**Desktop force-feedback wand**

**Who and why**
- Robotics and surgical-training research groups want to feel a virtual or remote tool while they steer it. They set it up themselves, write their own control software and repair it with ordinary keys.

**What it does**
- The user holds a slim wand like a pen, at most 12 mm thick.
- It senses position, tilt and spin. It pushes back in three directions and two tilts; spin is only sensed.
- No play or cogging that fingers can feel.

**Targets, at the fingertip grip**
- Travel: 100 x 65 x 65 mm, with 40° of tilt each way.
- Force at mid travel: 1 N sideways and 0.7 N upward without a break, 2.5 N sideways at peak.
- Resolution at mid travel: 0.1 mm; spin 0.5°.
- Bears a hand's push of 20 N in any direction.

**Place and duty**
- Stands loose on a laboratory desk. Fixed body within 270 x 270 mm and 350 mm high; 8 kg at most, so that one person can carry it.
- One-hour sessions in a quiet room at 25 °C; outside surfaces stay below 60 °C.

**Connections and safety**
- Outside 24 V, 150 W supply with a 5.5 x 2.5 mm plug. No mains in the device.
- Network cable (RJ45) to the group's computer, 1,000 exchanges a second.
- A stop within the user's reach cuts motor power but not position sensing. Releasing it restarts nothing.

**Volume and cost**
- 50 a year. Works cost: 6,000 euros.

**Maker**
- A small instrument company with its own machining, sheet-metal work, 3D printing and assembly. Suppliers offer castings, mouldings, extrusions, composites, grinding, coating, circuit boards and catalogue drives.

**Design reasoning**

## What the hand asks of the motors

Five driven freedoms and a free spin suit a wand held at two points. Each point can be pushed in three directions. The fixed distance between the points takes one freedom away, which leaves five.

The travel sets the reach. Half the diagonal of 100 x 65 mm is 60 mm. With the points 50 mm apart, 40° of tilt adds about 16 mm at each end. Around a middle 215 mm from the shoulder, the arm must therefore reach from about 139 to 291 mm.

A 20 N push across the wand, midway between the points, puts 10 N on each. I assume the same share for a push along it.

## Two light arms instead of one heavy one

| Choice | Alternative | Why it loses |
|---|---|---|
| Two three-motor arms | One arm with a motorised wrist | Two 100 g wrist motors at 200 mm load the waist with 0.39 N m; a waist motor here gives 0.187 |
| Forearm driven through links | Motor at the elbow | 362 g at 160 mm is 0.57 N m |
| Direct drive | Rope drums | They add force that the brief doesn't ask for, and cost drums, ropes and tensioning |
| Aluminium tubes | Carbon tubes | They save about 6 g on a 15 g tube, and need separate ends for flats and lead holes |
| Milled plate tower | Sand-cast tower | It needs a pattern, and the bearing-housing seats must still be bored |

The cost aim decides the last three rows. It also makes the upper arm reuse the lower one's links, turned over, so nearly every link has one drawing. Only the bell crank comes in two hands, because its boss stands on one face.

The waists are 148 mm apart. Each forearm runs 43.25 mm from its waist axis toward the other arm, so level forearms are 61.5 mm apart, close to the wand's 50 mm.

## Moving the elbow from the shoulder

The inner rod is 160 mm from shoulder to elbow, and the forearm 148 mm from there to its pitch axis. Bent 31° at the elbow, the arm reaches 297 mm.

Two motors stand 39 mm apart in each carrier. One turns the inner rod. The other turns a 33 mm crank; a coupler, a bell crank and the outer rod pass its angle 1:1 to the forearm. The motor pair stands at 45°, so over the forearm's range of -20 to 112° the crank stays at least 23° from dead centre.

| Axis | Needed at mid travel | Motor gives |
|---|---|---|
| Waist | (0.7 N x 0.2 m + 0.2 N m of weight) / 2 = 0.17 N m | 0.187 rated |
| Shoulder | 0.5 N x 0.16 m = 0.08 N m | 0.105 rated |
| Crank | 0.5 N x 0.148 m = 0.074 N m | 0.105 rated |
| Shoulder, peak | 1.25 N x 0.16 m = 0.20 N m | 0.26 |

The 0.2 N m is an estimate still to be tested. Brass weights behind each shoulder and on each bell crank balance part of the arm.

Coreless motors don't cog, and without gears there is no backlash. Hub and crank are slit clamps on the 6 mm motor shafts and run on the motors' own bearings. Free pivots have pairs of flanged ball bearings, and shims take out the end play at most of them.

At the elbow the inner rod's eye is 20.5 mm deep, 9 mm more than the other rod ends. In 11.5 mm the bearings would stand 7.5 mm apart, and a 20 N push along the wand that falls on one arm alone would put 20 x 148 / 7.5 = 395 N on each, against about 225 N static. At 16.5 mm apart they carry 179 N, for 2 g more at each elbow.

## A waist that fits the tower's depth

Each waist shaft runs in a 12 x 21 x 5 and a 20 x 27 x 4 mm bearing. An Oldham coupling, set into the shaft's cup, joins it to the motor and takes up misalignment. An M4 screw in a window of the cup stops the turn at ±60°.

Housing, motor and encoder end 103 mm behind the front face of the 105 mm tower. The rear wall is recessed there and leaves 0.5 mm.

The base is a 268 mm square with its middle 8 mm in front of the arm wall, so that its rear edge ends under the stop button. It lies 50 mm off the tower's middle, away from the user, and ends 84 mm out on the user's side. At 138 mm the lower elbow would strike it with the arm tipped 38° down; at 84 mm the outstretched arm passes the edge, and its elbow meets only the desk, at about 41°. Swung in at the shoulder, the elbow could still touch the edge beyond about 54°, well below the travel. The tower stands behind and the motors in front. The front feet are 133 mm forward; the outer motors' axes are 83 mm out. A 238 mm disc on four feet would save 0.7 kg, but 20 N at the grip in the travel's upper near corners would tip it: 5 N m against 4.5 toward the user, and 7 against 5.1 away. The square has a foot near each corner, 125 mm from its middle both ways. The whole weight acts about 5 mm off the tower's middle, away from the user: 80 mm from the line of the near feet and 170 mm from that of the far ones. Toward the user it resists with 7.6 x 9.81 x 0.08 = 6.0 N m, against 20 N x 0.255 m = 5.1 N m; away from the user with 7.6 x 9.81 x 0.17 = 12.7 N m, against 20 N x 0.456 m = 9.1 N m. This has still to be tested with pulls at the wand.

## Holding the wand

A yoke rolls on each forearm's end and a gimbal block pitches in it. The wand turns in both blocks, with an optical encoder under the lower one. The spindle has an 8 mm grip; the handle above is a 10 mm tube.

The encoder's lead must not wind up, so a lug on the forearm plug meets posts on the yoke at 115° of roll each way.

## Materials and processes at 50 a year

| Pieces | Material | Process | What it asks of the shape |
|---|---|---|---|
| Base, walls, top cap | Aluminium 6061-T6, black anodised | Milled from plate | Rounded pocket corners; both housing seats bored in one set-up |
| Carriers, hubs, cranks, couplers, rod ends, blocks, yokes, encoder mount | 6061-T6; encoder mount black anodised | Milled from bar or plate | Flat faces, few set-ups |
| Rods, forearm tubes, handle | 6061-T6 tube | Turned; link tubes also milled | Tenons with flats on the link tubes |
| Waist housings, forearm plugs, collar, handle cap | 6061-T6 | Turned; details milled or drilled | Main diameters about one axis |
| Waist shafts | Stainless 303 | Turned, milled | Both bearing seats in one chucking |
| Spindle | Stainless 420 | Turned, hardened, ground | Straight 3.98 mm journals |
| Weights | Brass C360 | Turned, or milled from bar | Simple solids |
| Board | FR4 | Bought board, assembled | Sockets face the rear opening or the tower's inside |

Moulds and dies have too few pieces here to pay for them.

## Power, leads and heat

Motors, encoders, bearings, couplings, screws and connectors are catalogue parts; only the motors' shafts are machined to order. One board holds six motor bridges, the controller and Ethernet. Each kind of lead has its own plug series.

The stop button drops a relay in the motor supply, while the encoders stay live. A latch waits for the user's command before a restart.

Arm leads loop beside each waist and enter through a grommet at mid height. The spin lead runs inside the lower forearm and inner rod, with a loop at each joint. Air enters low in the arm wall and leaves through the top cap, so I plan no fan. Pads lead the waist bridges' heat into a side wall.

## Assembly and service

1. Bond bearings and tubes, with each link's eyes on parallel pins.
2. Screw the side walls, one with the board, to the base.
3. Fit the waist units to the arm wall, then the finished arms. One M4 screw locks each arm to its waist.
4. Fit the arm wall, thread the leads and plug them in.
5. Close the top and rear, then screw the wand into the yokes.

Eight screws open the rear for service.

## Check against the brief

| Target | Verdict |
|---|---|
| Wand 12 mm | Met: 8 mm grip, 10 mm handle |
| Six freedoms sensed, five driven | Met by the layout |
| No play or cogging | To be tested |
| Travel and tilt | To be tested; reach suffices, but links may meet in the corners, so the model must first be moved through them all |
| 1 N sideways, 2.5 N peak | 1 N: met before friction, 2 x 0.105 / 0.16 = 1.3 N. Peak: to be tested; the motors give 2 x 0.26 / 0.16 = 3.2 N, but share 150 W |
| 0.7 N upward | To be tested; about 0.8 N with the estimated weight and the deeper elbow eyes |
| 0.1 mm; 0.5° | Met: waist 2π / 16,384 x 200 = 0.08 mm; spin 360 / 1,440 = 0.25° |
| 20 N push | Tipping: met by the sum, 5.1 N m against 6.0 toward the user and 9.1 against 12.7 away, and to be tested with pulls. Elbow bearing: met even if one arm takes the push, 20 x 148 / 16.5 = 179 N against about 225 N static. Other strength: to be tested. Shoulder shaft: 10 N x 297 mm / 21.2 mm³ = 140 MPa, or 280 on one arm alone; not shown to hold until the motor's maker gives limits for shaft and bearings |
| 270 x 270 x 350 mm | Met: 268 x 268 x 318 mm, with the stop button |
| 8 kg | Not shown: 7.6 kg is an estimate, and the first device must be weighed |
| Below 60 °C | To be tested; the tower should rise about 25 K. The four motors outside it must still be worked out, and guarded if too hot |
| Quiet room | No fan; noise to be measured |
| Supply, plug and network socket | Met: 5.5 x 2.5 mm jack for 10 A, against 150 / 24 = 6.3 A; RJ45 jack |
| 1,000 exchanges a second | To be tested |
| Stop | Provided, 143 mm above the desk on the user's right; circuit to be tested |
| 6,000 euros | Not costed, and to be priced before release; direct drive, shared links and milling without tooling serve it |
| Ordinary keys | Met for screws: 1.3 to 3 mm hexagon keys and a cross-head driver. Bonded bearings need spare links |

These weak spots stay open:

- The ratings hold between the gimbals. The handle above is a lever and must not be leaned on; the buyer must be asked whether a warning will do.
- Shoulder and crank have no end stops, so links can meet; both need stops.
- Without power the wand sinks and rests on its encoder, which needs a guard or a stand.
- Six motors drive five freedoms, so the controller must keep them from working against each other, as a trial has yet to show.

design.py (build123d, millimetres) builds the pieces and their assembly, and ends with product, the parts list, where each made piece names the folder of its shop programs. Its other words: bodies: what moves as one, the first standing still; joins: how the copies of a body hold; joints: a tree, each at 0 in the pose drawn; stops: copies that meet at the end of a range; loops: pins that close a linkage; cables: drawn only; order: each copy with the way it comes from, and how far; show: about six seconds of the product at work; yearly: how many are made in a year; spec: the ratings, loads, sizes and flows of such a product; drives: what moves each axis; tools: tool points with their payload. Part 1 of 3:

FILE: design.py
"""Twin-linkage haptic wand: two three-motor arms on a tower hold one wand."""
import math

from build123d import *


# Base
FOOT_D, FOOT_H = 12, 3
FEET = [(-125, -125), (125, -125), (125, 125), (-125, 125)]
BASE_W, BASE_CORNER, BASE_T, BASE_EDGE, BASE_X, BASE_Y = 268, 12, 10, 2, -50, -8  # the rear edge ends under the stop button; the user's side stays clear of the outstretched lower arm
DECK = FOOT_H + BASE_T

# Tower; the cut edges that a hand meets, at seams, vents and openings, are broken 0.2 on the mill
TOWER_W, TOWER_D, TOWER_H = 98, 105, 305
END_T, END_CORNER, END_EDGE = 6, 4, 3
SIDE_T, SIDE_X, CAP_T = 8, 44.5, 8
INSIDE_D, SIDE_H, TOWER_MID = TOWER_D - 2 * END_T, TOWER_H - CAP_T, TOWER_H / 2
SIDE_SKIN, SIDE_RIM, SIDE_SILL, POCKET_R = 2.5, 11, 18, 8  # lightening pockets
WALL_SCREW_PITCH, CAP_SCREW_X, NOTCH_W, NOTCH_DEPTH = 100, 29.5, 6.4, 2
WALL_SCREW_ROWS = [TOWER_MID + k * WALL_SCREW_PITCH for k in (-1, 0, 1)]
WALL_SCREWS = [(x, h) for x in (-SIDE_X, SIDE_X) for h in WALL_SCREW_ROWS] + [(x, TOWER_H - CAP_T / 2) for x in (-CAP_SCREW_X, CAP_SCREW_X)]
BASE_SCREW_SPAN = 60
BASE_SCREWS = [(x - BASE_X, TOWER_D / 2 + y * BASE_SCREW_SPAN / 2 - BASE_Y) for x in (-SIDE_X, SIDE_X) for y in (-1, 1)]
EDGE_THREAD, BASE_THREAD, STANDOFF_THREAD = 7, 11.5, 5  # tapped depths
VENT_W, VENT_PITCH, VENT_MID, VENT_LENGTHS = 3, 5.5, 27, (28, 38)
VENTS = [(k * VENT_PITCH, VENT_LENGTHS[k % 2 == 0]) for k in range(-3, 4)]
OUTLET_L = 50  # slots in the top cap let the warm air out
CABLE_HOLE, GROMMET_BORE, GROMMET_D, GROMMET_LIP, CABLE_X = 18, 14, 21, 1.5, -20
REAR_POCKET_W, REAR_POCKET_H, REAR_SKIN, TAIL_ROOM_D, TAIL_ROOM_SKIN = 78, 280, 3, 20, 1.5
WINDOW_W, WINDOW_H, WINDOW_R = 15, 17, 1.6
JACK_AT, ROCKER_AT, STOP_AT = (-4, 20), (21, 24), (-8, 130)
JACK_D, ROCKER_D, STOP_D, PANEL_PLAY = 8, 20, 16, 0.2

# Waists
WAIST_X, WAIST_SPACING, WAIST_PCD = 10, 148, 35
WAIST_HEIGHTS = [TOWER_MID - WAIST_SPACING / 2, TOWER_MID + WAIST_SPACING / 2]
# Housing, shaft, bearings, coupling, stop and motor, measured inward from the arm wall's face
HOUSING_D, SPIGOT_D, HOUSING_NOSE, HOUSING_END, HOUSING_BORE, HOUSING_THREAD = 49, 24, -2, 27, 21, 8
WAIST_BEARING, FRONT_AT, FRONT_SHOULDER = (12, 21, 5), -1, 19  # 6801
REAR_BEARING, REAR_AT, REAR_SHOULDER = (20, 27, 4), 13, 25.5  # 6704
WAIST_SEAT, REAR_JOURNAL = WAIST_BEARING[1] - 0.01, REAR_BEARING[0] + 0.01  # M7 and k5: each bearing is pressed by one ring, before shaft and housing meet
WAIST_JOURNAL, REAR_SEAT = WAIST_BEARING[0] - 0.02, REAR_BEARING[1] + 0.02  # the other rings slide, and are bonded under the wave spring's preload
MOTOR_FACE, MOTOR_PCD, MOTOR_SCREW_SEAT = 25, 32, 10
WAIST_MOTOR_D, WAIST_MOTOR_L, WAIST_ROTOR_L, WAIST_ENCODER_D, WAIST_ENCODER_L = 40, 71, 7, 16, 7
STUB_D, STUB_L, STUB_FLAT, STUB_FLAT_W, STUB_ROOT = 9, 12, 3.5, 6, -4
CUP_D, CUP_BORE, CUP_AT, CUP_FLOOR, COLLAR_D, SHAFT_END = 19.8, 17.5, 5.5, 7, 21.5, 18.5  # the shaft ends in a cup round the coupling
OLDHAM_D, OLDHAM_HUB, OLDHAM_DISC, OLDHAM_TONGUE, OLDHAM_PLAY = 15, 5.2, 5.6, (3.2, 2.3), 0.1
STOP_TURN, STOP_SEAT, STOP_FLAT_L, STOP_LEVEL = 22, 24, 8, CUP_FLOOR + OLDHAM_HUB / 2  # a screw in the housing stands in a window of the cup, and ends the waist's range
WAVE_T, CIRCLIP_T, GROOVE_D, GROOVE_W = 0.6, 1, 11.5, 1.1  # DIN 471 groove for a 12 shaft
GROOVE_AT = FRONT_AT - WAVE_T - CIRCLIP_T

# Carrier and shoulder motors; z runs from the waist axis toward the motors' noses
MOTOR_D, MOTOR_L, END_BELL_L, NOSE, CRIMP_AT = 35, 71, 4, 24, 3
ROTOR_D, ROTOR_STEP, ROTOR_TIP_D, ROTOR_L, ROTOR_THREAD = 6, 12, 4, 19.3, 6.5  # the shafts are ordered with a step, a flat and a tapped end
ROTOR_FLAT, ROTOR_FLAT_L, SET_D, SET_L = 2.5, 5, 2.5, 3  # hub, crank, coupling and wand collar each drive by a set screw on a flat
ENCODER_W, ENCODER_REACH, ENCODER_L = 30, 26, 17
COVER_SCREWS, COVER_SEAT = [(22.5, k * 11.5) for k in (-1, 1)], 1.6 - MOTOR_L - ENCODER_L
PAIR_MID, PAIR_PITCH, PAIR_ANGLE = Vector(6, -69), 39, 45
PAIR = Pos(PAIR_MID) * Rot(0, 0, PAIR_ANGLE)
OUTER_MOTOR, INNER_MOTOR = ((PAIR * Pos(k * PAIR_PITCH / 2, 0)).position for k in (-1, 1))
CLAMP_T, CLAMP_R, CLAMP_BLEND, CLAMP_GAP, CLAMP_SEAT = 12.5, 20.5, 12, 6, 10
BRACKET_FRONT, BRACKET_BACK, BRACKET_BEVEL, BRACKET_NECK, BRACKET_R = 27.5, -8.5, 5.5, 7, 4.5
BOSS_T, BOSS_END, BOSS_STEP, BOSS_RIB, RIB_END, LOCK_AT = 17, -19, -12, 18, -25, -10.5

# Links
UPPER_ARM, CRANK, ELBOW_SPAN, FOREARM = 160, 33, 31, 148
BAR, PLATE, GAP, PAD_D = 11.5, 6, 0.5, 5.5
ROD_LEVEL = NOSE + 1.5
PLATE_LEVEL = ROD_LEVEL + BAR + GAP
ROD_D, ROD_BORE, TENON_D, TENON_L, SOCKET_D, SOCKET_L = 10, 7, 9, 8.1, 9.05, 8  # bonded sockets; each tenon stops on its socket's floor
TENON_FLATS, TENON_FLAT_L, FLAT_CUTTER, SOCKET_FLATS, SOCKET_FLAT_L = 8.2, 5.2, 6, 8.4, 5  # two flats clock each tenon, whose corners clear the cutter's rounds in the socket
CONE_D, CONE_L = 10.6, 3
ROD_END_L, HUB_NOSE, ELBOW_NOSE = 13.5, 26.5, 11.5
HUB_BACK, TAIL_T, TAIL_R, HUB_SLIT, HUB_SCREW, HUB_WIRE = -7, 4.5, 2, (-24, 15.5), 8.5, 22.5
SLIT_W, SAW_W, PINCH_SEAT, PINCH_HEAD = 1.5, 1, 3, 4.8
EYE_R, CRANK_W, CRANK_BACK, CRANK_HEEL, CRANK_SCREW, CRANK_SCREW_LEVEL, CRANK_EDGE = 6.5, 11, -9, 4.5, -5.5, 8, 1.5
BELL_BLEND, BELL_BOSS_T, BELL_BOSS_END, BELL_SLIT_END, BELL_SCREW = 8, 11, -21, -19, -25
COUPLER_W, STEP_R = 8, 3
EYE_BLEND = 4.5  # the cutter's round where an eye meets its bar
WIRE_HOLE, ELBOW_WIRE, ROD_WIRE, TIP_WIRE, WIRE_SINK = 3.2, 6.5, 5, 123, 0.5
WEIGHT_H, ROUND_WEIGHT_D, HALF_WEIGHT_R, HALF_WEIGHT_AT, WEIGHT_SCREW_SPAN, WEIGHT_THREAD = 45, 17, 16, -42.5, 20, 8.5
TAIL_END = HALF_WEIGHT_AT - HALF_WEIGHT_R
DOWEL_L, DOWEL_SUNK, DOWEL_SEAT = 35, 12, 4.03  # an h8 dowel, bonded in the weight; it slides in the bell crank's clamp to set the end play

# Pivots: flanged bearings (bore, outside, width, flange, its thickness) on shoulder screws (shoulder, length, thread, its length)
FLANGE_T, GLUE_PLAY, LEAD_IN = 0.6, 0.03, 0.3
LINK_BEARING, ROD_BEARING, PITCH_BEARING = (4, 8, 3, 9.2, FLANGE_T), (4, 9, 4, 10.3, 1), (3, 6, 2.5, 7.2, FLANGE_T)
SHIM_T = 0.1  # under each pivot screw's head; picked from 0.02 to 0.2 so that the pivot has neither end play nor drag
SEAT_D, RECESS_D, PITCH_SEAT_D = LINK_BEARING[1] + GLUE_PLAY, LINK_BEARING[3] + 0.2, PITCH_BEARING[1] + GLUE_PLAY
LINK_SEAT, ROD_SEAT = (SEAT_D, RECESS_D, FLANGE_T), (ROD_BEARING[1] + GLUE_PLAY, ROD_BEARING[3] + 0.1, ROD_BEARING[4])
SHORT_PIVOT, LONG_PIVOT, PITCH_PIVOT = (4, 8, 3, 4.5), (4, 16, 3, 4.5), (3, 4, 2, 4)
ELBOW_PIVOT = (4, 25, 3, 4.5)
ELBOW_DROP = ELBOW_PIVOT[1] - LONG_PIVOT[1]  # the elbow's eye is deeper by this, so both long screws sink equally far into the elbow block

# Gimbals and wand
YOKE_BACK, YOKE_BASE, YOKE_T, YOKE_FLARE, PRONG_T, YOKE_R, YOKE_SHOULDER = -17, 6, 11, 6.5, 3, 1.6, 6
YOKE_OUT = BAR / 2 + PITCH_PIVOT[1] - SHIM_T - FLANGE_T
YOKE_IN = YOKE_OUT - PRONG_T
PLUG_FACE = FOREARM + YOKE_BACK + FLANGE_T
PLUG_HEAD, PLUG_FLATS, PLUG_FLAT_L = 10, 9, 6
PLUG_PAD, PLUG_D, PLUG_L, PLUG_BORE, PLUG_SOLID = 1, 6.9, 10, 5, 6.6
TUBE_END = PLUG_FACE - PLUG_PAD - PLUG_HEAD
# A lug on the plug lands flat on two low posts on the yoke's back, and ends the roll before the spin lead is taut
ROLL_STOP, LUG_D, LUG_W, LUG_L, LUG_RELIEF = 115, 13, 2, 3, 2.6
POST_L, POST_BORE, POST_FOOT, POST_GAP = 1.6, 10.6, 3, 5
WAND_OFFSET, GIMBAL_SPAN, GRIP_D, HANDLE_L, COLLAR_L, COLLAR_SCREW = 13, 50, 8, 110, 7.5, 4
JOURNAL_D, SPINDLE_LOW, SPINDLE_TOP, SPINDLE_FLAT, SPINDLE_FLAT_W = 3.98, -16.5, 63.5, 1.5, 3.5
HANDLE_BORE, PEG_L, HANDLE_CAP, CAP_PEG_L = 8, 10, 1, 4  # the handle is a capped tube
CLIP_D, CLIP_T, CLIP_GROOVE_D, CLIP_GROOVE_W = 7, 0.6, 3.2, 0.65  # a DIN 6799 clip holds the lower gimbal on the spindle
CLIP_AT = -BAR / 2 - SHIM_T - CLIP_GROOVE_W
SPIN_D, SPIN_L, SPIN_TURN = 22, 8.5, -35
# The spin encoder's mount: a saddle on the gimbal block, a plate with a pilot, and two ears that meet the yoke's prongs
SADDLE_T, SADDLE_W, SADDLE_BACK, SADDLE_RIM, SADDLE_PLAY, SADDLE_BORE = 4, 13.5, -8.5, 1, 0.05, 8
SPIN_BORE, PILOT_L, EAR_T, EAR_SPAN, PITCH_STOP, SADDLE_THREAD = 10, 1, 1.5, 16, 70, 5
EAR_AT = round((YOKE_T / 2 - (BAR / 2 + SADDLE_T - EAR_T) * math.cos(math.radians(PITCH_STOP))) / math.sin(math.radians(PITCH_STOP)) - WAND_OFFSET, 2)
SADDLE_SCREWS, SPIN_SCREWS = [(-6.7, k * 3.2) for k in (-1, 1)], [(0, k * 8.8) for k in (-1, 1)]

# Board and its sockets, in board coordinates
BOARD_W, BOARD_H, BOARD_T, BOARD_CORNER, STANDOFF_L = 89, 220, 1.6, (9, 19), 6
BOARD_HOLES = [(u, v) for u in (4.5, 82.5) for v in (29, 121, 172)]  # all clear of the waist motors, so that a key reaches them
BOARD_MID = DECK + TOWER_MID - BOARD_CORNER[1]
CHANNELS, MOTOR_ROW, BRIDGE_GAP = (38, 55, 72), 34, 12.5
POWER_SOCKETS = [(u, BOARD_MID + k * MOTOR_ROW) for k in (-1, 1) for u in CHANNELS]  # six motors
SUPPLY_AT, LOOP_AT = (51, 10), (50, 34)  # supply and stop loop each have a series of their own, so that no other lead fits them
SIGNAL_SOCKETS = [(u, BOARD_MID + k * 17) for k in (-1, 1) for u in CHANNELS] + [(CHANNELS[1], BOARD_MID)]  # seven encoders
WAIST_BRIDGES = [(CHANNELS[2], BOARD_MID + k * (MOTOR_ROW + BRIDGE_GAP)) for k in (-1, 1)]
GAP_PAD_W, GAP_PAD_T = 18, 6.5  # a soft pad leads each waist bridge's heat into a rib of the side wall
NETWORK_AT, NETWORK_SIZE = (82, 14), (21, 16, 13.5)
POWER_PINS, SUPPLY_PINS, LOOP_PINS = (3.96, 1.7), (5.5, 1.4), (2.5, 1)  # span, hole
JACK_PEGS = [(0, 11.43, 3.25), (-3.05, 15.49, 1.63)]  # the jack's pegs and shield pins: place, span, hole
POWER_SOCKET, SIGNAL_SOCKET = (8, 8.5, 10, 16.5), (12, 4.5, 6, 8)  # JST VH and PH: length, width, height, height with plug
SUPPLY_SOCKET, LOOP_SOCKET = (9.6, 5.4, 12.8, 24), (7.4, 5.75, 7, 9.8)  # Molex Mini-Fit Jr and JST XH, likewise

LEAD_D, SPIN_LEAD_D = 2.6, 1.8
BUNDLE_TIE_AT, TERMINAL = (-34, -12, 58), NOSE - MOTOR_L + END_BELL_L / 2
# Sleeves in the spin lead's holes, and ties that take the leads' pull on each carrier and behind the grommet
SLEEVE_BORE, SLEEVE_L, TIE_W, TIE_T, TIE_AT, TIE_D, WALL_TIE_D, MOUNT_W = 2.4, 2.2, 2.5, 1.2, (10, -11, -18), 7.4, 13, 10

LOWER_POSE, UPPER_POSE = (20.7, 2.8, 71.8), (6.0, 59.9)
WAIST_RANGE, SHOULDER_RANGE, FOREARM_RANGE = (-60, 60), (-88, 22), (-20, 112)

UP, DOWN = (Align.CENTER, Align.CENTER, Align.MIN), (Align.CENTER, Align.CENTER, Align.MAX)
CLEAR = {2: 2.4, 2.5: 2.7, 3: 3.4, 4: 4.5}
PITCH = {2: 0.4, 2.5: 0.45, 3: 0.5, 4: 0.7}


# ---------------------------------------------------------------- shared features
def bore(at, toward, d, depth):
    """A flat-bottomed hole in the part being built."""
    with Locations(Plane(at, z_dir=toward)):
        Cylinder(d / 2, depth, align=UP, mode=Mode.SUBTRACT)


def lead_in(at, toward, d, size=LEAD_IN):
    with Locations(Plane(at, z_dir=toward)):
        Cone(d / 2 + size, d / 2, size, align=UP, mode=Mode.SUBTRACT)


def countersink(at, toward, d):
    """For an ISO 10642 head."""
    lead_in(at, toward, CLEAR[d], (2.25 * d - CLEAR[d]) / 2)


def bearing_seat(x, y, low, high, seat=LINK_SEAT):
    """A through seat for two flanged bearings, with their flanges sunk flush."""
    d, recess, sunk = seat
    bore((x, y, low), (0, 0, 1), d, high - low)
    for z, k in ((low, 1), (high, -1)):
        bore((x, y, z), (0, 0, k), recess, sunk)
        lead_in((x, y, z + k * sunk), (0, 0, k), d)


ROTOR_SEAT_L, ROTOR_CLEAR = NOSE + ROTOR_STEP - ROD_LEVEL, ROTOR_TIP_D + 0.1


def rotor_seat(high):
    """The seat for a motor's shaft, which stops on the shaft's step."""
    bore((0, 0, 0), (0, 0, 1), ROTOR_D, ROTOR_SEAT_L)
    bore((0, 0, 0), (0, 0, 1), ROTOR_CLEAR, high)
    lead_in((0, 0, 0), (0, 0, 1), ROTOR_D)


def pivot_hole(at, toward, screw, free, through):
    """Pilot and thread for a shoulder screw that carries a shim and bearings of the length free."""
    bore(at, toward, screw[0], screw[1] - free - SHIM_T)
    bore(at, toward, screw[2], through)
    lead_in(at, toward, screw[0])


def pinch_hole(x, z, width, side=-1):
    """Counterbore, clearance and thread for the M2.5 screw across a slit; its head is on that side of y."""
    for d, depth in ((PINCH_HEAD, width / 2 - PINCH_SEAT), (CLEAR[2.5], width / 2), (2.5, width)):
        bore((x, side * width / 2, z), (0, -side, 0), d, depth)


def rod_socket(x, z):
    """The coned nose of a square link end, and the socket for a rod's tenon."""
    with Locations(Plane((x, 0, z), z_dir=(-1, 0, 0))):
        ring = Cylinder(BAR, CONE_L, align=UP, mode=Mode.PRIVATE)
        cone = Cone(CONE_D / 2, CONE_D / 2 + CONE_L, CONE_L, align=UP, mode=Mode.PRIVATE)
    add(ring - cone, mode=Mode.SUBTRACT)
    with BuildSketch(Plane((x, 0, z), x_dir=(0, 1, 0), z_dir=(-1, 0, 0))) as keyed:
        Circle(SOCKET_D / 2)
        Rectangle(BAR, SOCKET_FLATS, mode=Mode.INTERSECT)
    extrude(keyed.sketch, SOCKET_L, mode=Mode.SUBTRACT)
    bore((x, 0, z), (-1, 0, 0), SOCKET_D, SOCKET_L - SOCKET_FLAT_L)
    lead_in((x, 0, z), (-1, 0, 0), SOCKET_D)


def section(points):
    """Half the section of a turned piece about z, from (diameter, z) corners."""
    with BuildSketch(Plane.XZ) as half:
        Polygon(*[(d / 2, z) for d, z in points], align=None)
    return half.sketch


def bar(x0, x1, width, mode=Mode.ADD):
    """A rectangle along x in the sketch being built."""
    with Locations(((x0 + x1) / 2, 0)):
        Rectangle(x1 - x0, width, mode=mode)


def circle_of(pcd, start=0):
    return [(pcd / 2 * math.cos(math.radians(start + 90 * k)), pcd / 2 * math.sin(math.radians(start + 90 * k))) for k in range(4)]


def nearest(shapes, *points):
    return [shapes.sort_by_distance(p)[0] for p in points]


# ---------------------------------------------------------------- base and tower
def make_base():
    with BuildPart() as base:
        with BuildSketch():
            RectangleRounded(BASE_W, BASE_W, BASE_CORNER)
        extrude(amount=BASE_T)
        fillet(base.edges().group_by(Axis.Z)[-1], BASE_EDGE)
        for x, y in BASE_SCREWS:
            bore((x, y, 0), (0, 0, 1), CLEAR[4], BASE_T)
            countersink((x, y, 0), (0, 0, 1), 4)
    return base.part


def notch_turn(x):
    """The way in which a wall screw's notch opens to the edge."""
    return {SIDE_X: 0, -SIDE_X: 180}.get(x, 90)


def end_wall():
    """The plate that both end walls are made from: y is up, and the outer face is at z = END_T."""
    with BuildPart() as wall:
        with BuildSketch() as outline:
            Rectangle(TOWER_W, TOWER_H, align=(Align.CENTER, Align.MIN))
            fillet(outline.vertices().group_by(Axis.Y)[-1], END_CORNER)
        extrude(amount=END_T)
        fillet(wall.edges().group_by(Axis.Z)[-1].sort_by(Axis.Y)[1:], END_EDGE)
        with BuildSketch(Plane.XY.offset(END_T)):
            for x, h in WALL_SCREWS:
                with Locations(Pos(x, h) * Rot(0, 0, notch_turn(x)) * Pos(NOTCH_W / 2, 0)):
                    SlotCenterToCenter(NOTCH_W, NOTCH_W)
        extrude(amount=-NOTCH_DEPTH, mode=Mode.SUBTRACT)
        with Locations(*WALL_SCREWS):
            Hole(CLEAR[3] / 2)
    return wall.part


def make_arm_wall():
    plate = end_wall()
    with BuildPart() as wall:
        add(plate)
        with BuildSketch():
            for h in WAIST_HEIGHTS:
                with Locations((WAIST_X, h)):
                    Circle(SPIGOT_D / 2)
                    with Locations(*circle_of(WAIST_PCD)):
                        Circle(CLEAR[3] / 2)
            with Locations((CABLE_X, TOWER_MID)):
                Circle(CABLE_HOLE / 2)
            for x, length in VENTS:
                with Locations((x, VENT_MID)):
                    SlotOverall(length, VENT_W, rotation=90)
        extrude(amount=END_T, mode=Mode.SUBTRACT)
        for h in WAIST_HEIGHTS:
            lead_in((WAIST_X, h, 0), (0, 0, 1), SPIGOT_D)
    return wall.part


BOARD_X = -SIDE_X + SIDE_T / 2 + STANDOFF_L
WINDOW_AT = (BOARD_X + BOARD_T + NETWORK_SIZE[2] / 2, BOARD_CORNER[1] + NETWORK_AT[1] - DECK)
PANEL_HOLES = [(JACK_AT, JACK_D + PANEL_PLAY), (ROCKER_AT, ROCKER_D + PANEL_PLAY), (STOP_AT, STOP_D + PANEL_PLAY)]


def make_rear_wall():
    plate = end_wall()
    with BuildPart() as wall:
        add(plate)
        with BuildSketch():
            with Locations((0, TOWER_MID - CAP_T / 2)):
                RectangleRounded(REAR_POCKET_W, REAR_POCKET_H, POCKET_R)
        extrude(amount=END_T - REAR_SKIN, mode=Mode.SUBTRACT)
        for h in WAIST_HEIGHTS:
            bore((-WAIST_X, h, 0), (0, 0, 1), TAIL_ROOM_D, END_T - TAIL_ROOM_SKIN)
        with BuildSketch():  # it faces away from the arms, so its x is reversed
            with Locations((-WINDOW_AT[0], WINDOW_AT[1])):
                RectangleRounded(WINDOW_W, WINDOW_H, WINDOW_R)
            for (x, h), d in PANEL_HOLES:
                with Locations((-x, h)):
                    Circle(d / 2)
        extrude(amount=END_T, mode=Mode.SUBTRACT)
    return wall.part


STANDOFFS = [(BOARD_CORNER[0] + u - TOWER_D / 2, BOARD_CORNER[1] + v - DECK) for u, v in BOARD_HOLES]
RIB_EDGES = [BOARD_CORNER[1] + v - DECK + k * GAP_PAD_W / 2 for _, v in WAIST_BRIDGES for k in (-1, 1)]
SIDE_POCKETS = list(zip([SIDE_SILL, *RIB_EDGES[1::2]], [*RIB_EDGES[::2], SIDE_H - SIDE_RIM]))


def make_side_wall():
    """y is up, and the inner face is at z = SIDE_T. Front and back are alike."""
    with BuildPart() as wall:
        Box(INSIDE_D, SIDE_H, SIDE_T, align=(Align.CENTER, Align.MIN, Align.MIN))
        with BuildSketch(Plane.XY.offset(SIDE_SKIN)):
            for low, high in SIDE_POCKETS:
                with Locations((0, (low + high) / 2)):
                    RectangleRounded(INSIDE_D - 2 * SIDE_RIM, high - low, POCKET_R)
        extrude(amount=SIDE_T, mode=Mode.SUBTRACT)
        for k in (-1, 1):
            bore((k * BASE_SCREW_SPAN / 2, 0, SIDE_T / 2), (0, 1, 0), 4, BASE_THREAD)
            for h in WALL_SCREW_ROWS:
                bore((k * INSIDE_D / 2, h, SIDE_T / 2), (-k, 0, 0), 3, EDGE_THREAD)
        for x, h in STANDOFFS:
            bore((x, h, SIDE_T), (0, 0, -1), 3, STANDOFF_THREAD)
    return wall.part


def make_top_cap():
    with BuildPart() as cap:
        Box(TOWER_W, INSIDE_D, CAP_T, align=UP)
        fillet(cap.edges().filter_by(Axis.Y).group_by(Axis.Z)[-1], END_CORNER)
        with BuildSketch(), Locations(*[(x, 0) for x, _ in VENTS]):
            SlotOverall(OUTLET_L, VENT_W, rotation=90)
        extrude(amount=CAP_T, mode=Mode.SUBTRACT)
        for x in (-CAP_SCREW_X, CAP_SCREW_X):
            for k in (-1, 1):
                bore((x, k * INSIDE_D / 2, CAP_T / 2), (0, -k, 0), 3, EDGE_THREAD)
    return cap.part


def make_board():
    with BuildPart() as board:
        Box(BOARD_W, BOARD_H, BOARD_T, align=Align.MIN)
        with Locations(*BOARD_HOLES):
            Hole(1.6)
        for places, (span, d) in ((POWER_SOCKETS, POWER_PINS), ([SUPPLY_AT], SUPPLY_PINS), ([LOOP_AT], LOOP_PINS)):
            with Locations(*places), GridLocations(span, 0, 2, 1):
                Hole(d / 2)
        for u, span, d in JACK_PEGS:
            with Locations((NETWORK_AT[0] + u, NETWORK_AT[1])), GridLocations(0, span, 1, 2):
                Hole(d / 2)
    return board.part


# ---------------------------------------------------------------- waist
STOP_WAY, FRONT_END = Vector(0, 1, 0).rotate(Axis.Z, STOP_TURN), FRONT_AT + WAIST_BEARING[2]
HOUSING_OUTSIDE = [(SPIGOT_D - 1, HOUSING_NOSE), (SPIGOT_D - 0.02, HOUSING_NOSE + 0.5), (SPIGOT_D - 0.02, END_T), (HOUSING_D - 1, END_T), (HOUSING_D, END_T + 0.5), (HOUSING_D, HOUSING_END)]
HOUSING_BACK = [(WAIST_MOTOR_D + 0.7, HOUSING_END), (WAIST_MOTOR_D + 0.1, HOUSING_END - LEAD_IN), (WAIST_MOTOR_D + 0.1, MOTOR_FACE), (REAR_SEAT + 2 * LEAD_IN, MOTOR_FACE),
                (REAR_SEAT, MOTOR_FACE - LEAD_IN), (REAR_SEAT, REAR_AT), (REAR_SHOULDER, REAR_AT), (REAR_SHOULDER, REAR_AT - 0.5), (HOUSING_BORE, REAR_AT - 0.5),
                (HOUSING_BORE, FRONT_END + 1), (FRONT_SHOULDER, FRONT_END + 1)]
HOUSING_FRONT = [(FRONT_SHOULDER, FRONT_END), (WAIST_SEAT, FRONT_END), (WAIST_SEAT, HOUSING_NOSE + LEAD_IN), (WAIST_SEAT + 2 * LEAD_IN, HOUSING_NOSE)]


def make_waist_housing():
    """z runs into the tower from the arm wall's face."""
    half = section(HOUSING_OUTSIDE + HOUSING_BACK + HOUSING_FRONT)
    with BuildPart() as housing:
        revolve(half, Axis.Z)
        for x, y in circle_of(WAIST_PCD):
            bore((x, y, END_T), (0, 0, 1), 3, HOUSING_THREAD)
        for x, y in circle_of(MOTOR_PCD, 45):
            bore((x, y, END_T), (0, 0, 1), CLEAR[3], MOTOR_FACE - END_T)
            bore((x, y, END_T), (0, 0, 1), 6, MOTOR_SCREW_SEAT - END_T)
        with Locations(Rot(0, 0, STOP_TURN) * Pos(0, STOP_SEAT, END_T)):
            Box(HOUSING_D, 1, STOP_FLAT_L, align=(Align.CENTER, Align.MIN, Align.MIN), mode=Mode.SUBTRACT)
        bore((0, 0, STOP_LEVEL), STOP_WAY, 4, HOUSING_D)
    return housing.part


SHAFT_STUB = [(STUB_D - 1, STUB_ROOT - STUB_L), (STUB_D - 0.02, STUB_ROOT - STUB_L + 0.5), (STUB_D - 0.02, STUB_ROOT)]
SHAFT_JOURNALS = [(WAIST_JOURNAL - 2 * LEAD_IN, STUB_ROOT), (WAIST_JOURNAL, STUB_ROOT + LEAD_IN), (WAIST_JOURNAL, CUP_AT), (CUP_D - 2 * LEAD_IN, CUP_AT), (CUP_D, CUP_AT + LEAD_IN),
                  (CUP_D, REAR_AT - 0.7), (REAR_JOURNAL, REAR_AT - 0.2), (REAR_JOURNAL, REAR_AT + REAR_BEARING[2]), (COLLAR_D, REAR_AT + REAR_BEARING[2]), (COLLAR_D, SHAFT_END)]
PEG_TOP, SHAFT_PEG_D = CUP_FLOOR + OLDHAM_HUB, ROTOR_D - 0.02  # the coupling's first hub sits on a peg in the cup
SHAFT_CUP = [(CUP_BORE + 2 * LEAD_IN, SHAFT_END), (CUP_BORE, SHAFT_END - LEAD_IN), (CUP_BORE, CUP_FLOOR), (SHAFT_PEG_D, CUP_FLOOR), (SHAFT_PEG_D, PEG_TOP - LEAD_IN), (SHAFT_PEG_D - 2 * LEAD_IN, PEG_TOP)]


def make_waist_shaft():
    half = section([(0, STUB_ROOT - STUB_L), *SHAFT_STUB, *SHAFT_JOURNALS, *SHAFT_CUP, (0, PEG_TOP)])
    groove = section([(GROOVE_D, GROOVE_AT), (COLLAR_D, GROOVE_AT), (COLLAR_D, GROOVE_AT + GROOVE_W), (GROOVE_D, GROOVE_AT + GROOVE_W)])
    with BuildPart() as shaft:
        revolve(half, Axis.Z)
        revolve(groove, Axis.Z, mode=Mode.SUBTRACT)
        with Locations(Rot(0, 0, STOP_TURN) * Pos(0, ROTOR_FLAT, STOP_LEVEL)):  # one cut makes the stop's window and the peg's flat
            Box(COLLAR_D, COLLAR_D, OLDHAM_HUB, align=(Align.CENTER, Align.MIN, Align.CENTER), mode=Mode.SUBTRACT)
        with Locations((0, STUB_FLAT, LOCK_AT)):
            Box(STUB_D, STUB_D, STUB_FLAT_W, align=(Align.CENTER, Align.MIN, Align.CENTER), mode=Mode.SUBTRACT)
    return shaft.part


def bracket_corners():
    return [(BRACKET_FRONT, INNER_MOTOR.Y), (BRACKET_FRONT, STUB_ROOT - BRACKET_BEVEL), (BRACKET_FRONT - BRACKET_BEVEL, STUB_ROOT), (BRACKET_BACK, STUB_ROOT),
            (BRACKET_BACK, BOSS_END), (BRACKET_NECK, BOSS_END + BRACKET_BACK - BRACKET_NECK + 4), (BRACKET_NECK, INNER_MOTOR.Y)]


def make_carrier():
    """The double motor clamp and its bracket: the waist axis is y, and the wall's face is at y = 0."""
    corners = bracket_corners()
    with BuildPart() as carrier:
        with BuildSketch() as plan:
            with Locations(OUTER_MOTOR, INNER_MOTOR):
                Circle(CLAMP_R)
            fillet(plan.vertices().filter_by(lambda v: (Vector(v) - PAIR_MID).length < CLAMP_R / 2), CLAMP_BLEND)
            Polygon(*corners, align=None)
            fillet(nearest(plan.vertices(), (BRACKET_FRONT, INNER_MOTOR.Y + CLAMP_R), (BRACKET_NECK, INNER_MOTOR.Y + 0.8 * CLAMP_R), corners[5]), BRACKET_R)
        extrude(amount=CLAMP_T / 2, both=True)
        with BuildSketch() as boss:
            rib_foot = (BRACKET_BACK + (BRACKET_NECK - BRACKET_BACK) * (RIB_END - BOSS_END) / (corners[5][1] - BOSS_END), RIB_END)
            Polygon((BRACKET_FRONT, BOSS_STEP), *corners[1:5], rib_foot, (BOSS_RIB, RIB_END), (BOSS_RIB, BOSS_STEP), align=None)
            fillet(nearest(boss.vertices(), (BOSS_RIB, BOSS_STEP)), BRACKET_R)
        extrude(amount=BOSS_T / 2, both=True)
        with BuildSketch():
            with Locations(OUTER_MOTOR, INNER_MOTOR):
                Circle(MOTOR_D / 2 + 0.01)
            with Locations(PAIR):
                Rectangle(PAIR_PITCH, CLAMP_GAP)
        extrude(amount=CLAMP_T, both=True, mode=Mode.SUBTRACT)
        for motor in (OUTER_MOTOR, INNER_MOTOR):
            for k in (-1, 1):
                lead_in((motor.X, motor.Y, k * CLAMP_T / 2), (0, 0, -k), MOTOR_D)
        front = way(PAIR, (0, -1, 0))
        bore(PAIR_MID + front * CLAMP_SEAT, front, 6, CLAMP_SEAT)
        bore(PAIR_MID, front, 3.2, CLAMP_SEAT)
        bore(PAIR_MID, -front, 3, 2 * CLAMP_SEAT)
        bore((0, STUB_ROOT, 0), (0, -1, 0), STUB_D, STUB_L + 0.5)
        lead_in((0, STUB_ROOT, 0), (0, -1, 0), STUB_D)
        bore((0, LOCK_AT, -BOSS_T / 2), (0, 0, 1), 4, BOSS_T)
    return carrier.part


# ---------------------------------------------------------------- links; x runs along each, z along the motor axes
WEIGHT_SCREWS = [HALF_WEIGHT_AT + k * WEIGHT_SCREW_SPAN / 2 for k in (-1, 1)]


def make_shoulder_hub():
    with BuildPart() as hub:
        with BuildSketch() as plan:
            bar(TAIL_END, HUB_NOSE, BAR)
            fillet(plan.vertices().group_by(Axis.X)[0], TAIL_R)
        extrude(amount=TAIL_T)
        with BuildSketch():
            bar(HUB_BACK, HUB_NOSE, BAR)
        extrude(amount=BAR)
        rod_socket(HUB_NOSE, BAR / 2)
        rotor_seat(BAR)
        with BuildSketch(), Locations((sum(HUB_SLIT) / 2, 0)):
            SlotOverall(HUB_SLIT[1] - HUB_SLIT[0], SLIT_W)
        extrude(amount=BAR, mode=Mode.SUBTRACT)
        pinch_hole(HUB_SCREW, BAR / 2, BAR)
        bore((0, 0, BAR / 2), (0, -1, 0), SET_D, BAR)
        bore((HUB_WIRE, 0, BAR), (0, 0, -1), WIRE_HOLE, BAR / 2)
        for x in WEIGHT_SCREWS:
            bore((x, 0, TAIL_T), (0, 0, -1), CLEAR[3], TAIL_T)
            countersink((x, 0, TAIL_T), (0, 0, -1), 3)
    return hub.part


def make_crank():
    with BuildPart() as crank:
        with BuildSketch(Plane.XY.offset(BAR + GAP)) as plan:
            bar(CRANK_BACK, CRANK, CRANK_W)
            with Locations((CRANK, 0)):
                Circle(EYE_R)
            fillet(plan.vertices().group_by(Axis.X)[1], EYE_BLEND)
        extrude(amount=PLATE)
        with BuildSketch():
            bar(CRANK_BACK, CRANK_HEEL, CRANK_W)
        extrude(amount=BAR + GAP)
        fillet(nearest(crank.edges().filter_by(Axis.Y), (CRANK_HEEL, 0, BAR + GAP)), STEP_R)
        fillet(nearest(crank.edges().filter_by(Axis.Y), (CRANK_BACK, 0, BAR + GAP + PLATE)), CRANK_EDGE)
        rotor_seat(BAR + GAP + PLATE)
        with BuildSketch():
            bar(CRANK_BACK, 0, SAW_W)
        extrude(amount=BAR + GAP + PLATE, mode=Mode.SUBTRACT)
        pinch_hole(CRANK_SCREW, CRANK_SCREW_LEVEL, CRANK_W)
        bore((0, 0, BAR / 2), (0, -1, 0), SET_D, CRANK_W)
        bearing_seat(CRANK, 0, BAR + GAP, BAR + GAP + PLATE)
    return crank.part


def make_coupler():
    with BuildPart() as coupler:
        with BuildSketch():
            with Locations((PAIR_PITCH / 2, 0)):
                SlotCenterToCenter(PAIR_PITCH, COUPLER_W)
        extrude(amount=PLATE)
        for x in (0, PAIR_PITCH):
            with Locations((x, 0, PLATE)):
                Cylinder(PAD_D / 2, GAP, align=UP)
            pivot_hole((x, 0, PLATE + GAP), (0, 0, -1), SHORT_PIVOT, PLATE, PLATE + GAP)
    return coupler.part


def make_lower_bell_crank():
    """x lies along the forearm: the outer rod hangs on -x, the coupler on +y."""
    with BuildPart() as bell:
        with BuildSketch() as plan:
            with Locations((-ELBOW_SPAN / 2, 0)):
                SlotCenterToCenter(ELBOW_SPAN, BAR)
            with Locations((0, CRANK / 2)):
                Rectangle(BAR, CRANK)
            fillet(nearest(plan.vertices(), (-BAR / 2, BAR / 2)), BELL_BLEND)
            with Locations((0, 0), (0, CRANK)):
                Circle(EYE_R)
            necks = (-3, -BAR / 2), (BAR / 2, 3), (BAR / 2, CRANK - 3), (-BAR / 2, CRANK - 3)
            fillet(nearest(plan.vertices(), *necks), EYE_BLEND)
        extrude(amount=PLATE)
        with BuildSketch():
            bar(-ELBOW_SPAN, BELL_BOSS_END, BAR)
            with Locations((-ELBOW_SPAN, 0)):
                Circle(BAR / 2)
        extrude(amount=BELL_BOSS_T)
        fillet(nearest(bell.edges().filter_by(Axis.Y), (BELL_BOSS_END, 0, PLATE)), STEP_R)
        with Locations((-ELBOW_SPAN, 0)):
            Cylinder(PAD_D / 2, GAP, align=DOWN)
        with BuildSketch(Plane.XY.offset(-GAP)):
            with Locations((-ELBOW_SPAN, 0)):
                Circle(LINK_BEARING[0] / 2)
                SlotOverall(2 * (ELBOW_SPAN + BELL_SLIT_END), SLIT_W)
        extrude(amount=BELL_BOSS_T + GAP, mode=Mode.SUBTRACT)
        lead_in((-ELBOW_SPAN, 0, -GAP), (0, 0, 1), LINK_BEARING[0])
        pinch_hole(BELL_SCREW, BELL_BOSS_T / 2, BAR, 1)
        for y in (0, CRANK):
            bearing_seat(0, y, 0, PLATE)
    return bell.part


def make_upper_bell_crank():
    lower = make_lower_bell_crank()
    with BuildPart() as bell:
        add(lower)
        mirror(about=Plane.XZ, mode=Mode.REPLACE)
    return bell.part


def make_rod_end():
    with BuildPart() as end:
        with BuildSketch():
            Circle(BAR / 2)
            bar(0, ROD_END_L, BAR)
        extrude(amount=BAR)
        rod_socket(ROD_END_L, BAR / 2)
        bearing_seat(0, 0, 0, BAR, ROD_SEAT)
    return end.part


def make_elbow_end():
    """The inner rod's eye at the elbow: a rod end with a deeper eye, which sets its bearings further apart."""
    with BuildPart() as end:
        with BuildSketch():
            Circle(BAR / 2)
            bar(0, ROD_END_L, BAR)
        extrude(amount=BAR)
        with BuildSketch():
            Circle(BAR / 2)
        extrude(amount=-ELBOW_DROP)
        rod_socket(ROD_END_L, BAR / 2)
        bearing_seat(0, 0, -ELBOW_DROP, BAR, ROD_SEAT)
    return end.part


def make_elbow_block():
    with BuildPart() as block:
        with BuildSketch():
            with Locations((-ELBOW_SPAN, 0)):
                Circle(BAR / 2)
            bar(-ELBOW_SPAN, ELBOW_NOSE, BAR)
        extrude(amount=BAR)
        rod_socket(ELBOW_NOSE, BAR / 2)
        for x in (0, -ELBOW_SPAN):
            with Locations((x, 0)):
                Cylinder(PAD_D / 2, GAP, align=DOWN)
            pivot_hole((x, 0, -GAP), (0, 0, 1), LONG_PIVOT, BAR, BAR + GAP)
        bore((ELBOW_WIRE, -BAR / 2, BAR / 2), (0, 1, 0), WIRE_HOLE, BAR)
    return block.part


def tenon(way_in, mouth):
    """The turned end of a rod, from its tip to its shoulder; the socket's mouth is at z = mouth."""
    tip = mouth - way_in * SOCKET_L
    return [(TENON_D - 2 * LEAD_IN, tip), (TENON_D, tip + way_in * LEAD_IN), (TENON_D, tip + way_in * TENON_L), (ROD_D, tip + way_in * TENON_L)]


def rod(start, end, tenons=2):
    """A tube along z, with tenons for the sockets at start and end. The tenons' flats run out with the cutter's round."""
    ends = [tenon(1, start), tenon(-1, end)][:tenons]
    outside = ends[0] + (ends[1][::-1] if tenons == 2 else [(ROD_D, end)])
    half = section([(ROD_BORE, outside[0][1]), *outside, (ROD_BORE, outside[-1][1])])
    with BuildPart() as tube:
        revolve(half, Axis.Z)
        with BuildSketch(Plane.XZ), Locations(*[(0, profile[0][1]) for profile in ends]), GridLocations(TENON_FLATS + FLAT_CUTTER, 0, 2, 1):
            SlotCenterToCenter(2 * TENON_FLAT_L, FLAT_CUTTER, rotation=90)
        extrude(amount=ROD_D, both=True, mode=Mode.SUBTRACT)
    return tube.part


INNER_ROD, OUTER_ROD = (HUB_NOSE, UPPER_ARM - ROD_END_L), (ROD_END_L, UPPER_ARM - ROD_END_L)


def make_inner_rod():
    blank = rod(*INNER_ROD)
    with BuildPart() as tube:
        add(blank)
        bore((0, 0, HUB_WIRE), (-1, 0, 0), WIRE_HOLE, ROD_D)
        bore((0, 0, INNER_ROD[1] - ROD_WIRE), (0, 1, 0), WIRE_HOLE, ROD_D)  # the spin lead goes in here
    return tube.part


def make_outer_rod():
    return rod(*OUTER_ROD)


def make_forearm_tube():
    blank = rod(ELBOW_NOSE, TUBE_END, 1)
    with BuildPart() as tube:
        add(blank)
        bore((0, -ROD_D / 2, ELBOW_WIRE), (0, 1, 0), WIRE_HOLE, ROD_D)
    return tube.part


PLUG_NECK = -PLUG_PAD - PLUG_HEAD
PLUG_BACK = PLUG_NECK - PLUG_L
PLUG_OUTSIDE = [(PLUG_D - 2 * LEAD_IN, PLUG_BACK), (PLUG_D, PLUG_BACK + LEAD_IN), (PLUG_D, PLUG_NECK), (ROD_D, PLUG_NECK), (ROD_D, -PLUG_PAD), (PAD_D, -PLUG_PAD), (PAD_D, 0)]


def make_forearm_plug():
    half = section([(PLUG_BORE, -PLUG_SOLID), (PLUG_BORE, PLUG_BACK), *PLUG_OUTSIDE, (0, 0), (0, -PLUG_SOLID)])
    with BuildPart() as plug:
        revolve(half, Axis.Z)
        with Locations((0, 0, -PLUG_PAD)), GridLocations(PLUG_FLATS + ROD_D, 0, 2, 1):
            Box(ROD_D, ROD_D, PLUG_FLAT_L, align=DOWN, mode=Mode.SUBTRACT)
        with BuildSketch(Plane.XY.offset(-PLUG_PAD)):
            Circle(LUG_D / 2)
            Rectangle(LUG_W, LUG_D, align=(Align.CENTER, Align.MAX), mode=Mode.INTERSECT)
        extrude(amount=-LUG_L)
        for k in (-1, 1):  # the cutter's rounds lie under the skin, clear of the posts
            bore((k * (LUG_W + LUG_RELIEF) / 2, -ROD_D / 2, -PLUG_PAD), (0, 0, -1), LUG_RELIEF, LUG_L)
        pivot_hole((0, 0, 0), (0, 0, -1), SHORT_PIVOT, YOKE_BASE, PLUG_SOLID)
        bore((0, -ROD_D / 2, TIP_WIRE - PLUG_FACE), (0, 1, 0), WIRE_HOLE, ROD_D)
        for k in (-1, 1):
            lead_in((0, k * ROD_D / 2, TIP_WIRE - PLUG_FACE), (0, -k, 0), WIRE_HOLE, WIRE_SINK)
    return plug.part


ROUND_WEIGHT = [(ROUND_WEIGHT_D - 1, -1 - WEIGHT_H), (ROUND_WEIGHT_D, -0.5 - WEIGHT_H), (ROUND_WEIGHT_D, -1.5), (ROUND_WEIGHT_D - 1, -1), (PAD_D, -1), (PAD_D, 0)]


def make_round_weight():
    half = section([(0, -1 - WEIGHT_H), *ROUND_WEIGHT, (0, 0)])
    with BuildPart() as weight:
        revolve(half, Axis.Z)
        bore((0, 0, 0), (0, 0, -1), DOWEL_SEAT, DOWEL_SUNK)
        lead_in((0, 0, 0), (0, 0, -1), DOWEL_SEAT)
    return weight.part


def make_half_round_weight():
    with BuildPart() as weight:
        with BuildSketch():
            Circle(HALF_WEIGHT_R)
            split(bisect_by=Plane.ZX)
        extrude(amount=-WEIGHT_H)
        for x in WEIGHT_SCREWS:
            bore((x - HALF_WEIGHT_AT, BAR / 2, 0), (0, 0, -1), 3, WEIGHT_THREAD)
    return weight.part


# ---------------------------------------------------------------- gimbals and wand; y is the pitch axis
def make_yoke():
    with BuildPart() as yoke:
        with BuildSketch() as plan:
            side = [(YOKE_BACK, YOKE_T / 2), (YOKE_BACK + YOKE_FLARE, YOKE_OUT), (YOKE_T / 2, YOKE_OUT)]
            Polygon(*[(x, -y) for x, y in side], *side[::-1], align=None)
            fillet(plan.vertices().group_by(Axis.X)[1], YOKE_SHOULDER)
            with Locations((YOKE_BACK + YOKE_BASE, 0)):
                RectangleRounded(2 * YOKE_T, 2 * YOKE_IN, YOKE_R, align=(Align.MIN, Align.CENTER), mode=Mode.SUBTRACT)
        extrude(amount=YOKE_T / 2, both=True)
        with BuildSketch(Plane.XZ):
            Circle(YOKE_T / 2)
            bar(YOKE_BACK, 0, YOKE_T)
            Circle(PITCH_SEAT_D / 2, mode=Mode.SUBTRACT)
        extrude(amount=YOKE_OUT, both=True, mode=Mode.INTERSECT)
        with BuildSketch(Plane.YZ.offset(YOKE_BACK)):
            bar(POST_FOOT, YOKE_T / 2, YOKE_T)
            Rectangle(YOKE_T, POST_GAP, mode=Mode.SUBTRACT)
            Circle(POST_BORE / 2, mode=Mode.SUBTRACT)
            for k in (-1, 1):
                Rectangle(2 * YOKE_T, LUG_W, rotation=k * ROLL_STOP, mode=Mode.SUBTRACT)
        extrude(amount=-POST_L)
        bore((YOKE_BACK, 0, 0), (1, 0, 0), SEAT_D, YOKE_BASE)
        bore((YOKE_BACK, 0, 0), (1, 0, 0), RECESS_D, 2 * FLANGE_T)
        lead_in((YOKE_BACK + 2 * FLANGE_T, 0, 0), (1, 0, 0), SEAT_D)
        for k in (-1, 1):
            lead_in((0, k * YOKE_OUT, 0), (0, -k, 0), PITCH_SEAT_D)
    return yoke.part


def make_gimbal_block():
    with BuildPart() as block:
        with BuildSketch():
            bar(0, WAND_OFFSET, BAR)
            with Locations((WAND_OFFSET, 0)):
                Circle(BAR / 2)
        extrude(amount=BAR / 2, both=True)
        Cylinder(BAR / 2, BAR, rotation=(90, 0, 0))
        bearing_seat(WAND_OFFSET, 0, -BAR / 2, BAR / 2)
        bore((0, BAR / 2, 0), (0, -1, 0), PITCH_PIVOT[2], BAR)  # one thread for both pitch screws keeps them in line
        for x, y in SADDLE_SCREWS:
            bore((WAND_OFFSET + x, y, -BAR / 2), (0, 0, 1), 2, SADDLE_THREAD)
    return block.part


def make_encoder_mount():
    """The gimbal block's underside lies on z = 0, with the wand at the origin."""
    with BuildPart() as mount:
        with BuildSketch(Plane.XY.offset(-SADDLE_T)) as plate:
            Circle(SPIN_D / 2)
            bar(EAR_AT, 0, EAR_SPAN)
            bar(-SPIN_D, EAR_AT, SPIN_D, mode=Mode.SUBTRACT)
            fillet(plate.vertices().group_by(Axis.X)[1], EYE_BLEND)
        extrude(amount=EAR_T)
        with BuildSketch(Plane.XY.offset(-SADDLE_T)):
            Circle(SADDLE_W / 2)
            bar(SADDLE_BACK, 0, SADDLE_W)
        extrude(amount=SADDLE_T + SADDLE_RIM)
        with BuildSketch():
            Circle((BAR + SADDLE_PLAY) / 2)
            bar(SADDLE_BACK, 0, BAR + SADDLE_PLAY)
        extrude(amount=SADDLE_RIM, mode=Mode.SUBTRACT)
        with Locations((0, 0, -SADDLE_T)):
            Cylinder((SPIN_BORE - SADDLE_PLAY) / 2, PILOT_L, align=DOWN)
        bore((0, 0, 0), (0, 0, -1), SADDLE_BORE, SADDLE_T + PILOT_L)
        for x, y in SADDLE_SCREWS + SPIN_SCREWS:
            bore((x, y, -SADDLE_T), (0, 0, 1), CLEAR[2], SADDLE_T)
        for x, y in SADDLE_SCREWS:
            countersink((x, y, -SADDLE_T), (0, 0, 1), 2)
    return mount.part


def journal(end, shoulder):
    """One end of the spindle, from its tip to the grip."""
    k = math.copysign(1, shoulder - end)
    return [(JOURNAL_D - 2 * LEAD_IN, end), (JOURNAL_D, end + k * LEAD_IN), (JOURNAL_D, shoulder), (PAD_D, shoulder), (PAD_D, shoulder + k * GAP),
            (GRIP_D - 2 * LEAD_IN, shoulder + k * GAP), (GRIP_D, shoulder + k * (GAP + LEAD_IN))]


SPINDLE_ENDS = journal(SPINDLE_LOW, BAR / 2), journal(SPINDLE_TOP, GIMBAL_SPAN - BAR / 2)
COLLAR_AT = GIMBAL_SPAN + BAR / 2

def make_spindle():
    half = section([(0, SPINDLE_LOW), *SPINDLE_ENDS[0], *SPINDLE_ENDS[1][::-1], (0, SPINDLE_TOP)])
    groove = section([(CLIP_GROOVE_D, CLIP_AT), (GRIP_D, CLIP_AT), (GRIP_D, CLIP_AT + CLIP_GROOVE_W), (CLIP_GROOVE_D, CLIP_AT + CLIP_GROOVE_W)])
    with BuildPart() as spindle:
        revolve(half, Axis.Z)
        revolve(groove, Axis.Z, mode=Mode.SUBTRACT)
        with Locations((SPINDLE_FLAT, 0, COLLAR_AT + COLLAR_SCREW)):
            Box(ROD_D, ROD_D, SPINDLE_FLAT_W, align=(Align.MIN, Align.CENTER, Align.CENTER), mode=Mode.SUBTRACT)
    return spindle.part


COLLAR_FOOT = [(PAD_D, 0), (PAD_D, GAP), (ROD_D - 2 * LEAD_IN, GAP), (ROD_D, GAP + LEAD_IN)]
PEG_D = HANDLE_BORE - 0.1
COLLAR_PEG = [(ROD_D, COLLAR_L), (PEG_D, COLLAR_L), (PEG_D, COLLAR_L + PEG_L - LEAD_IN), (PEG_D - 2 * LEAD_IN, COLLAR_L + PEG_L)]


def make_wand_collar():
    half = section([(0, 0), *COLLAR_FOOT, *COLLAR_PEG, (0, COLLAR_L + PEG_L)])
    with BuildPart() as collar:
        revolve(half, Axis.Z)
        bore((0, 0, 0), (0, 0, 1), LINK_BEARING[0], COLLAR_L + PEG_L)
        lead_in((0, 0, 0), (0, 0, 1), LINK_BEARING[0])
        bore((0, 0, COLLAR_SCREW), (1, 0, 0), SET_D, ROD_D)
    return collar.part


def make_handle():
    with BuildPart() as handle:
        with BuildSketch():
            Circle(ROD_D / 2)
            Circle(HANDLE_BORE / 2, mode=Mode.SUBTRACT)
        extrude(amount=HANDLE_L - HANDLE_CAP)
        chamfer(nearest(handle.edges().filter_by(GeomType.CIRCLE), (ROD_D, 0, 0)), LEAD_IN)
    return handle.part


CAP_OUTSIDE = [(PEG_D - 2 * LEAD_IN, -CAP_PEG_L), (PEG_D, LEAD_IN - CAP_PEG_L), (PEG_D, 0), (ROD_D, 0), (ROD_D, HANDLE_CAP - LEAD_IN), (ROD_D - 2 * LEAD_IN, HANDLE_CAP)]


def make_handle_cap():
    half = section([(0, -CAP_PEG_L), *CAP_OUTSIDE, (0, HANDLE_CAP)])
    with BuildPart() as cap:
        revolve(half, Axis.Z)
    return cap.part


# ---------------------------------------------------------------- bought parts
def turned(points):
    half = section(points)
    with BuildPart() as part:
        revolve(half, Axis.Z)
    return part.part


def ring(inside, outside, low, high):
    return turned([(inside, low), (outside, low), (outside, high), (inside, high)])


def socket_screw(head, d, length, key):
    """A screw from its head's (diameter, z) corners; the shank points to -z."""
    top = head[-1][1]
    half = section([(0, -length), (0.77 * d, -length), (d, 0.12 * d - length), *head, (0, top)])
    with BuildPart() as screw:
        revolve(half, Axis.Z)
        with BuildSketch(Plane.XY.offset(top)):
            RegularPolygon(key / 2, 6, major_radius=False)
        extrude(amount=-0.55 * key, mode=Mode.SUBTRACT)
    return screw.part


def make_cap_screw(d, length):
    head, key = {2: (3.8, 1.5), 2.5: (4.5, 2), 3: (5.5, 2.5), 4: (7, 3)}[d]
    return socket_screw([(d, 0), (head, 0), (head, 0.9 * d), (head - 0.17 * d, d)], d, length, key)


def make_button_screw(length):
    return socket_screw([(3, 0), (5.7, 0), (5.7, 0.25), (5.2, 0.66), (4.2, 1.2), (2.6, 1.65)], 3, length, 2)


def make_sunk_screw(d, length):
    return socket_screw([(d, -0.62 * d), (2.24 * d, 0)], d, length, {2: 1.3, 3: 2, 4: 2.5}[d])


def make_pan_screw(d, length):
    high = {2: 1.6, 2.5: 2.1}[d]
    half = section([(0, -length), (0.76 * d, -length), (d, 0.12 * d - length), (d, 0), (2 * d, 0), (2 * d, 0.45 * high), (1.7 * d, 0.8 * high), (1.2 * d, high), (0, high)])
    with BuildPart() as screw:
        revolve(half, Axis.Z)
        with BuildSketch(Plane.XY.offset(high)), PolarLocations(0, 2, angular_range=180):
            Rectangle(1.1 * d, 0.25 * d)
        extrude(amount=-0.6 * high, mode=Mode.SUBTRACT)
    return screw.part


def make_dowel(d, length):
    return turned([(0, 0), (0.8 * d, 0), (d, 0.1 * d), (d, length - 0.1 * d), (0.8 * d, length), (0, length)])


def make_set_screw():
    return socket_screw([(SET_D, 0)], SET_D, SET_L, 1.3)


def make_shoulder_screw(d, length, thread, thread_length):
    head, high = {3: (4.5, 2), 4: (6, 2.5)}[d]
    return socket_screw([(thread, -length), (d, -length), (d, 0), (head, 0), (head, high - LEAD_IN), (head - 2 * LEAD_IN, high)], thread, length + thread_length, d / 2 + 0.5)


def make_inner_ring(size):
    """The flange of a flanged bearing is at z = 0, and the rings lie below it."""
    d, outside, width = size[:3]
    land = (d + outside) / 2 - 0.3
    return turned([(d, -width), (land, -width), (land, -0.8 * width), (land - 0.7, -width / 2), (land, -0.2 * width), (land, 0), (d, 0)])


def make_outer_ring(size):
    """With the shields and the row of balls, which runs in the inner ring's groove."""
    d, outside, width, flange, thick = size
    inside = (d + outside) / 2 + 0.3
    return turned([(inside, -width), (outside, -width), (outside, -thick), (flange, -thick), (flange, 0), (inside, 0), (inside, -0.25 * width), (inside - 1.1, -width / 2), (inside, -0.75 * width)])


def make_motor_can():
    """The nose is at z = 0, the shaft points to +z, and the encoder's plug to +x."""
    half = section([(30, 0), (MOTOR_D - 2, 0), (MOTOR_D, -1), (MOTOR_D, END_BELL_L - MOTOR_L), (30, END_BELL_L - MOTOR_L)])
    with BuildPart() as can:
        revolve(half, Axis.Z)
        for angle in (100, 220, 340):  # three dimples crimp it on the front flange
            out = Vector(1, 0, 0).rotate(Axis.Z, angle)
            lead_in(out * MOTOR_D / 2 - (0, 0, CRIMP_AT), -out, 0.8, 0.7)
    return can.part


def make_motor_frame():
    """Front flange, magnet and end bell."""
    back = END_BELL_L - MOTOR_L
    half = section([(ROTOR_D + 0.2, 1), (ROTOR_D + 0.2, -MOTOR_L), (MOTOR_D - 2, -MOTOR_L), (MOTOR_D - 2, back), (30, back), (30, 0), (13, 0), (13, 1)])
    with BuildPart() as frame:
        revolve(half, Axis.Z)
        with PolarLocations(13, 6):
            Hole(1.25, 4)
        with Locations((-MOTOR_D / 2, 0, back)):
            Box(8, 8, END_BELL_L, align=DOWN, mode=Mode.SUBTRACT)  # the terminals lie in this notch
    return frame.part


def make_motor_rotor():
    """The shaft at its lower limit."""
    d, tip = ROTOR_D - 0.02, ROTOR_TIP_D - 0.02
    half = section([(0, -60), (d, -60), (d, ROTOR_STEP - 0.5), (d - 1, ROTOR_STEP), (tip, ROTOR_STEP), (tip, ROTOR_L - LEAD_IN), (tip - 2 * LEAD_IN, ROTOR_L), (0, ROTOR_L)])
    with BuildPart() as rotor:
        revolve(half, Axis.Z)
        with Locations((0, -ROTOR_FLAT, ROD_LEVEL - NOSE + BAR / 2)):
            Box(ROTOR_D, ROTOR_D, ROTOR_FLAT_L, align=(Align.CENTER, Align.MAX, Align.CENTER), mode=Mode.SUBTRACT)
        bore((0, 0, ROTOR_L), (0, 0, -1), 2.5, ROTOR_THREAD)
    return rotor.part
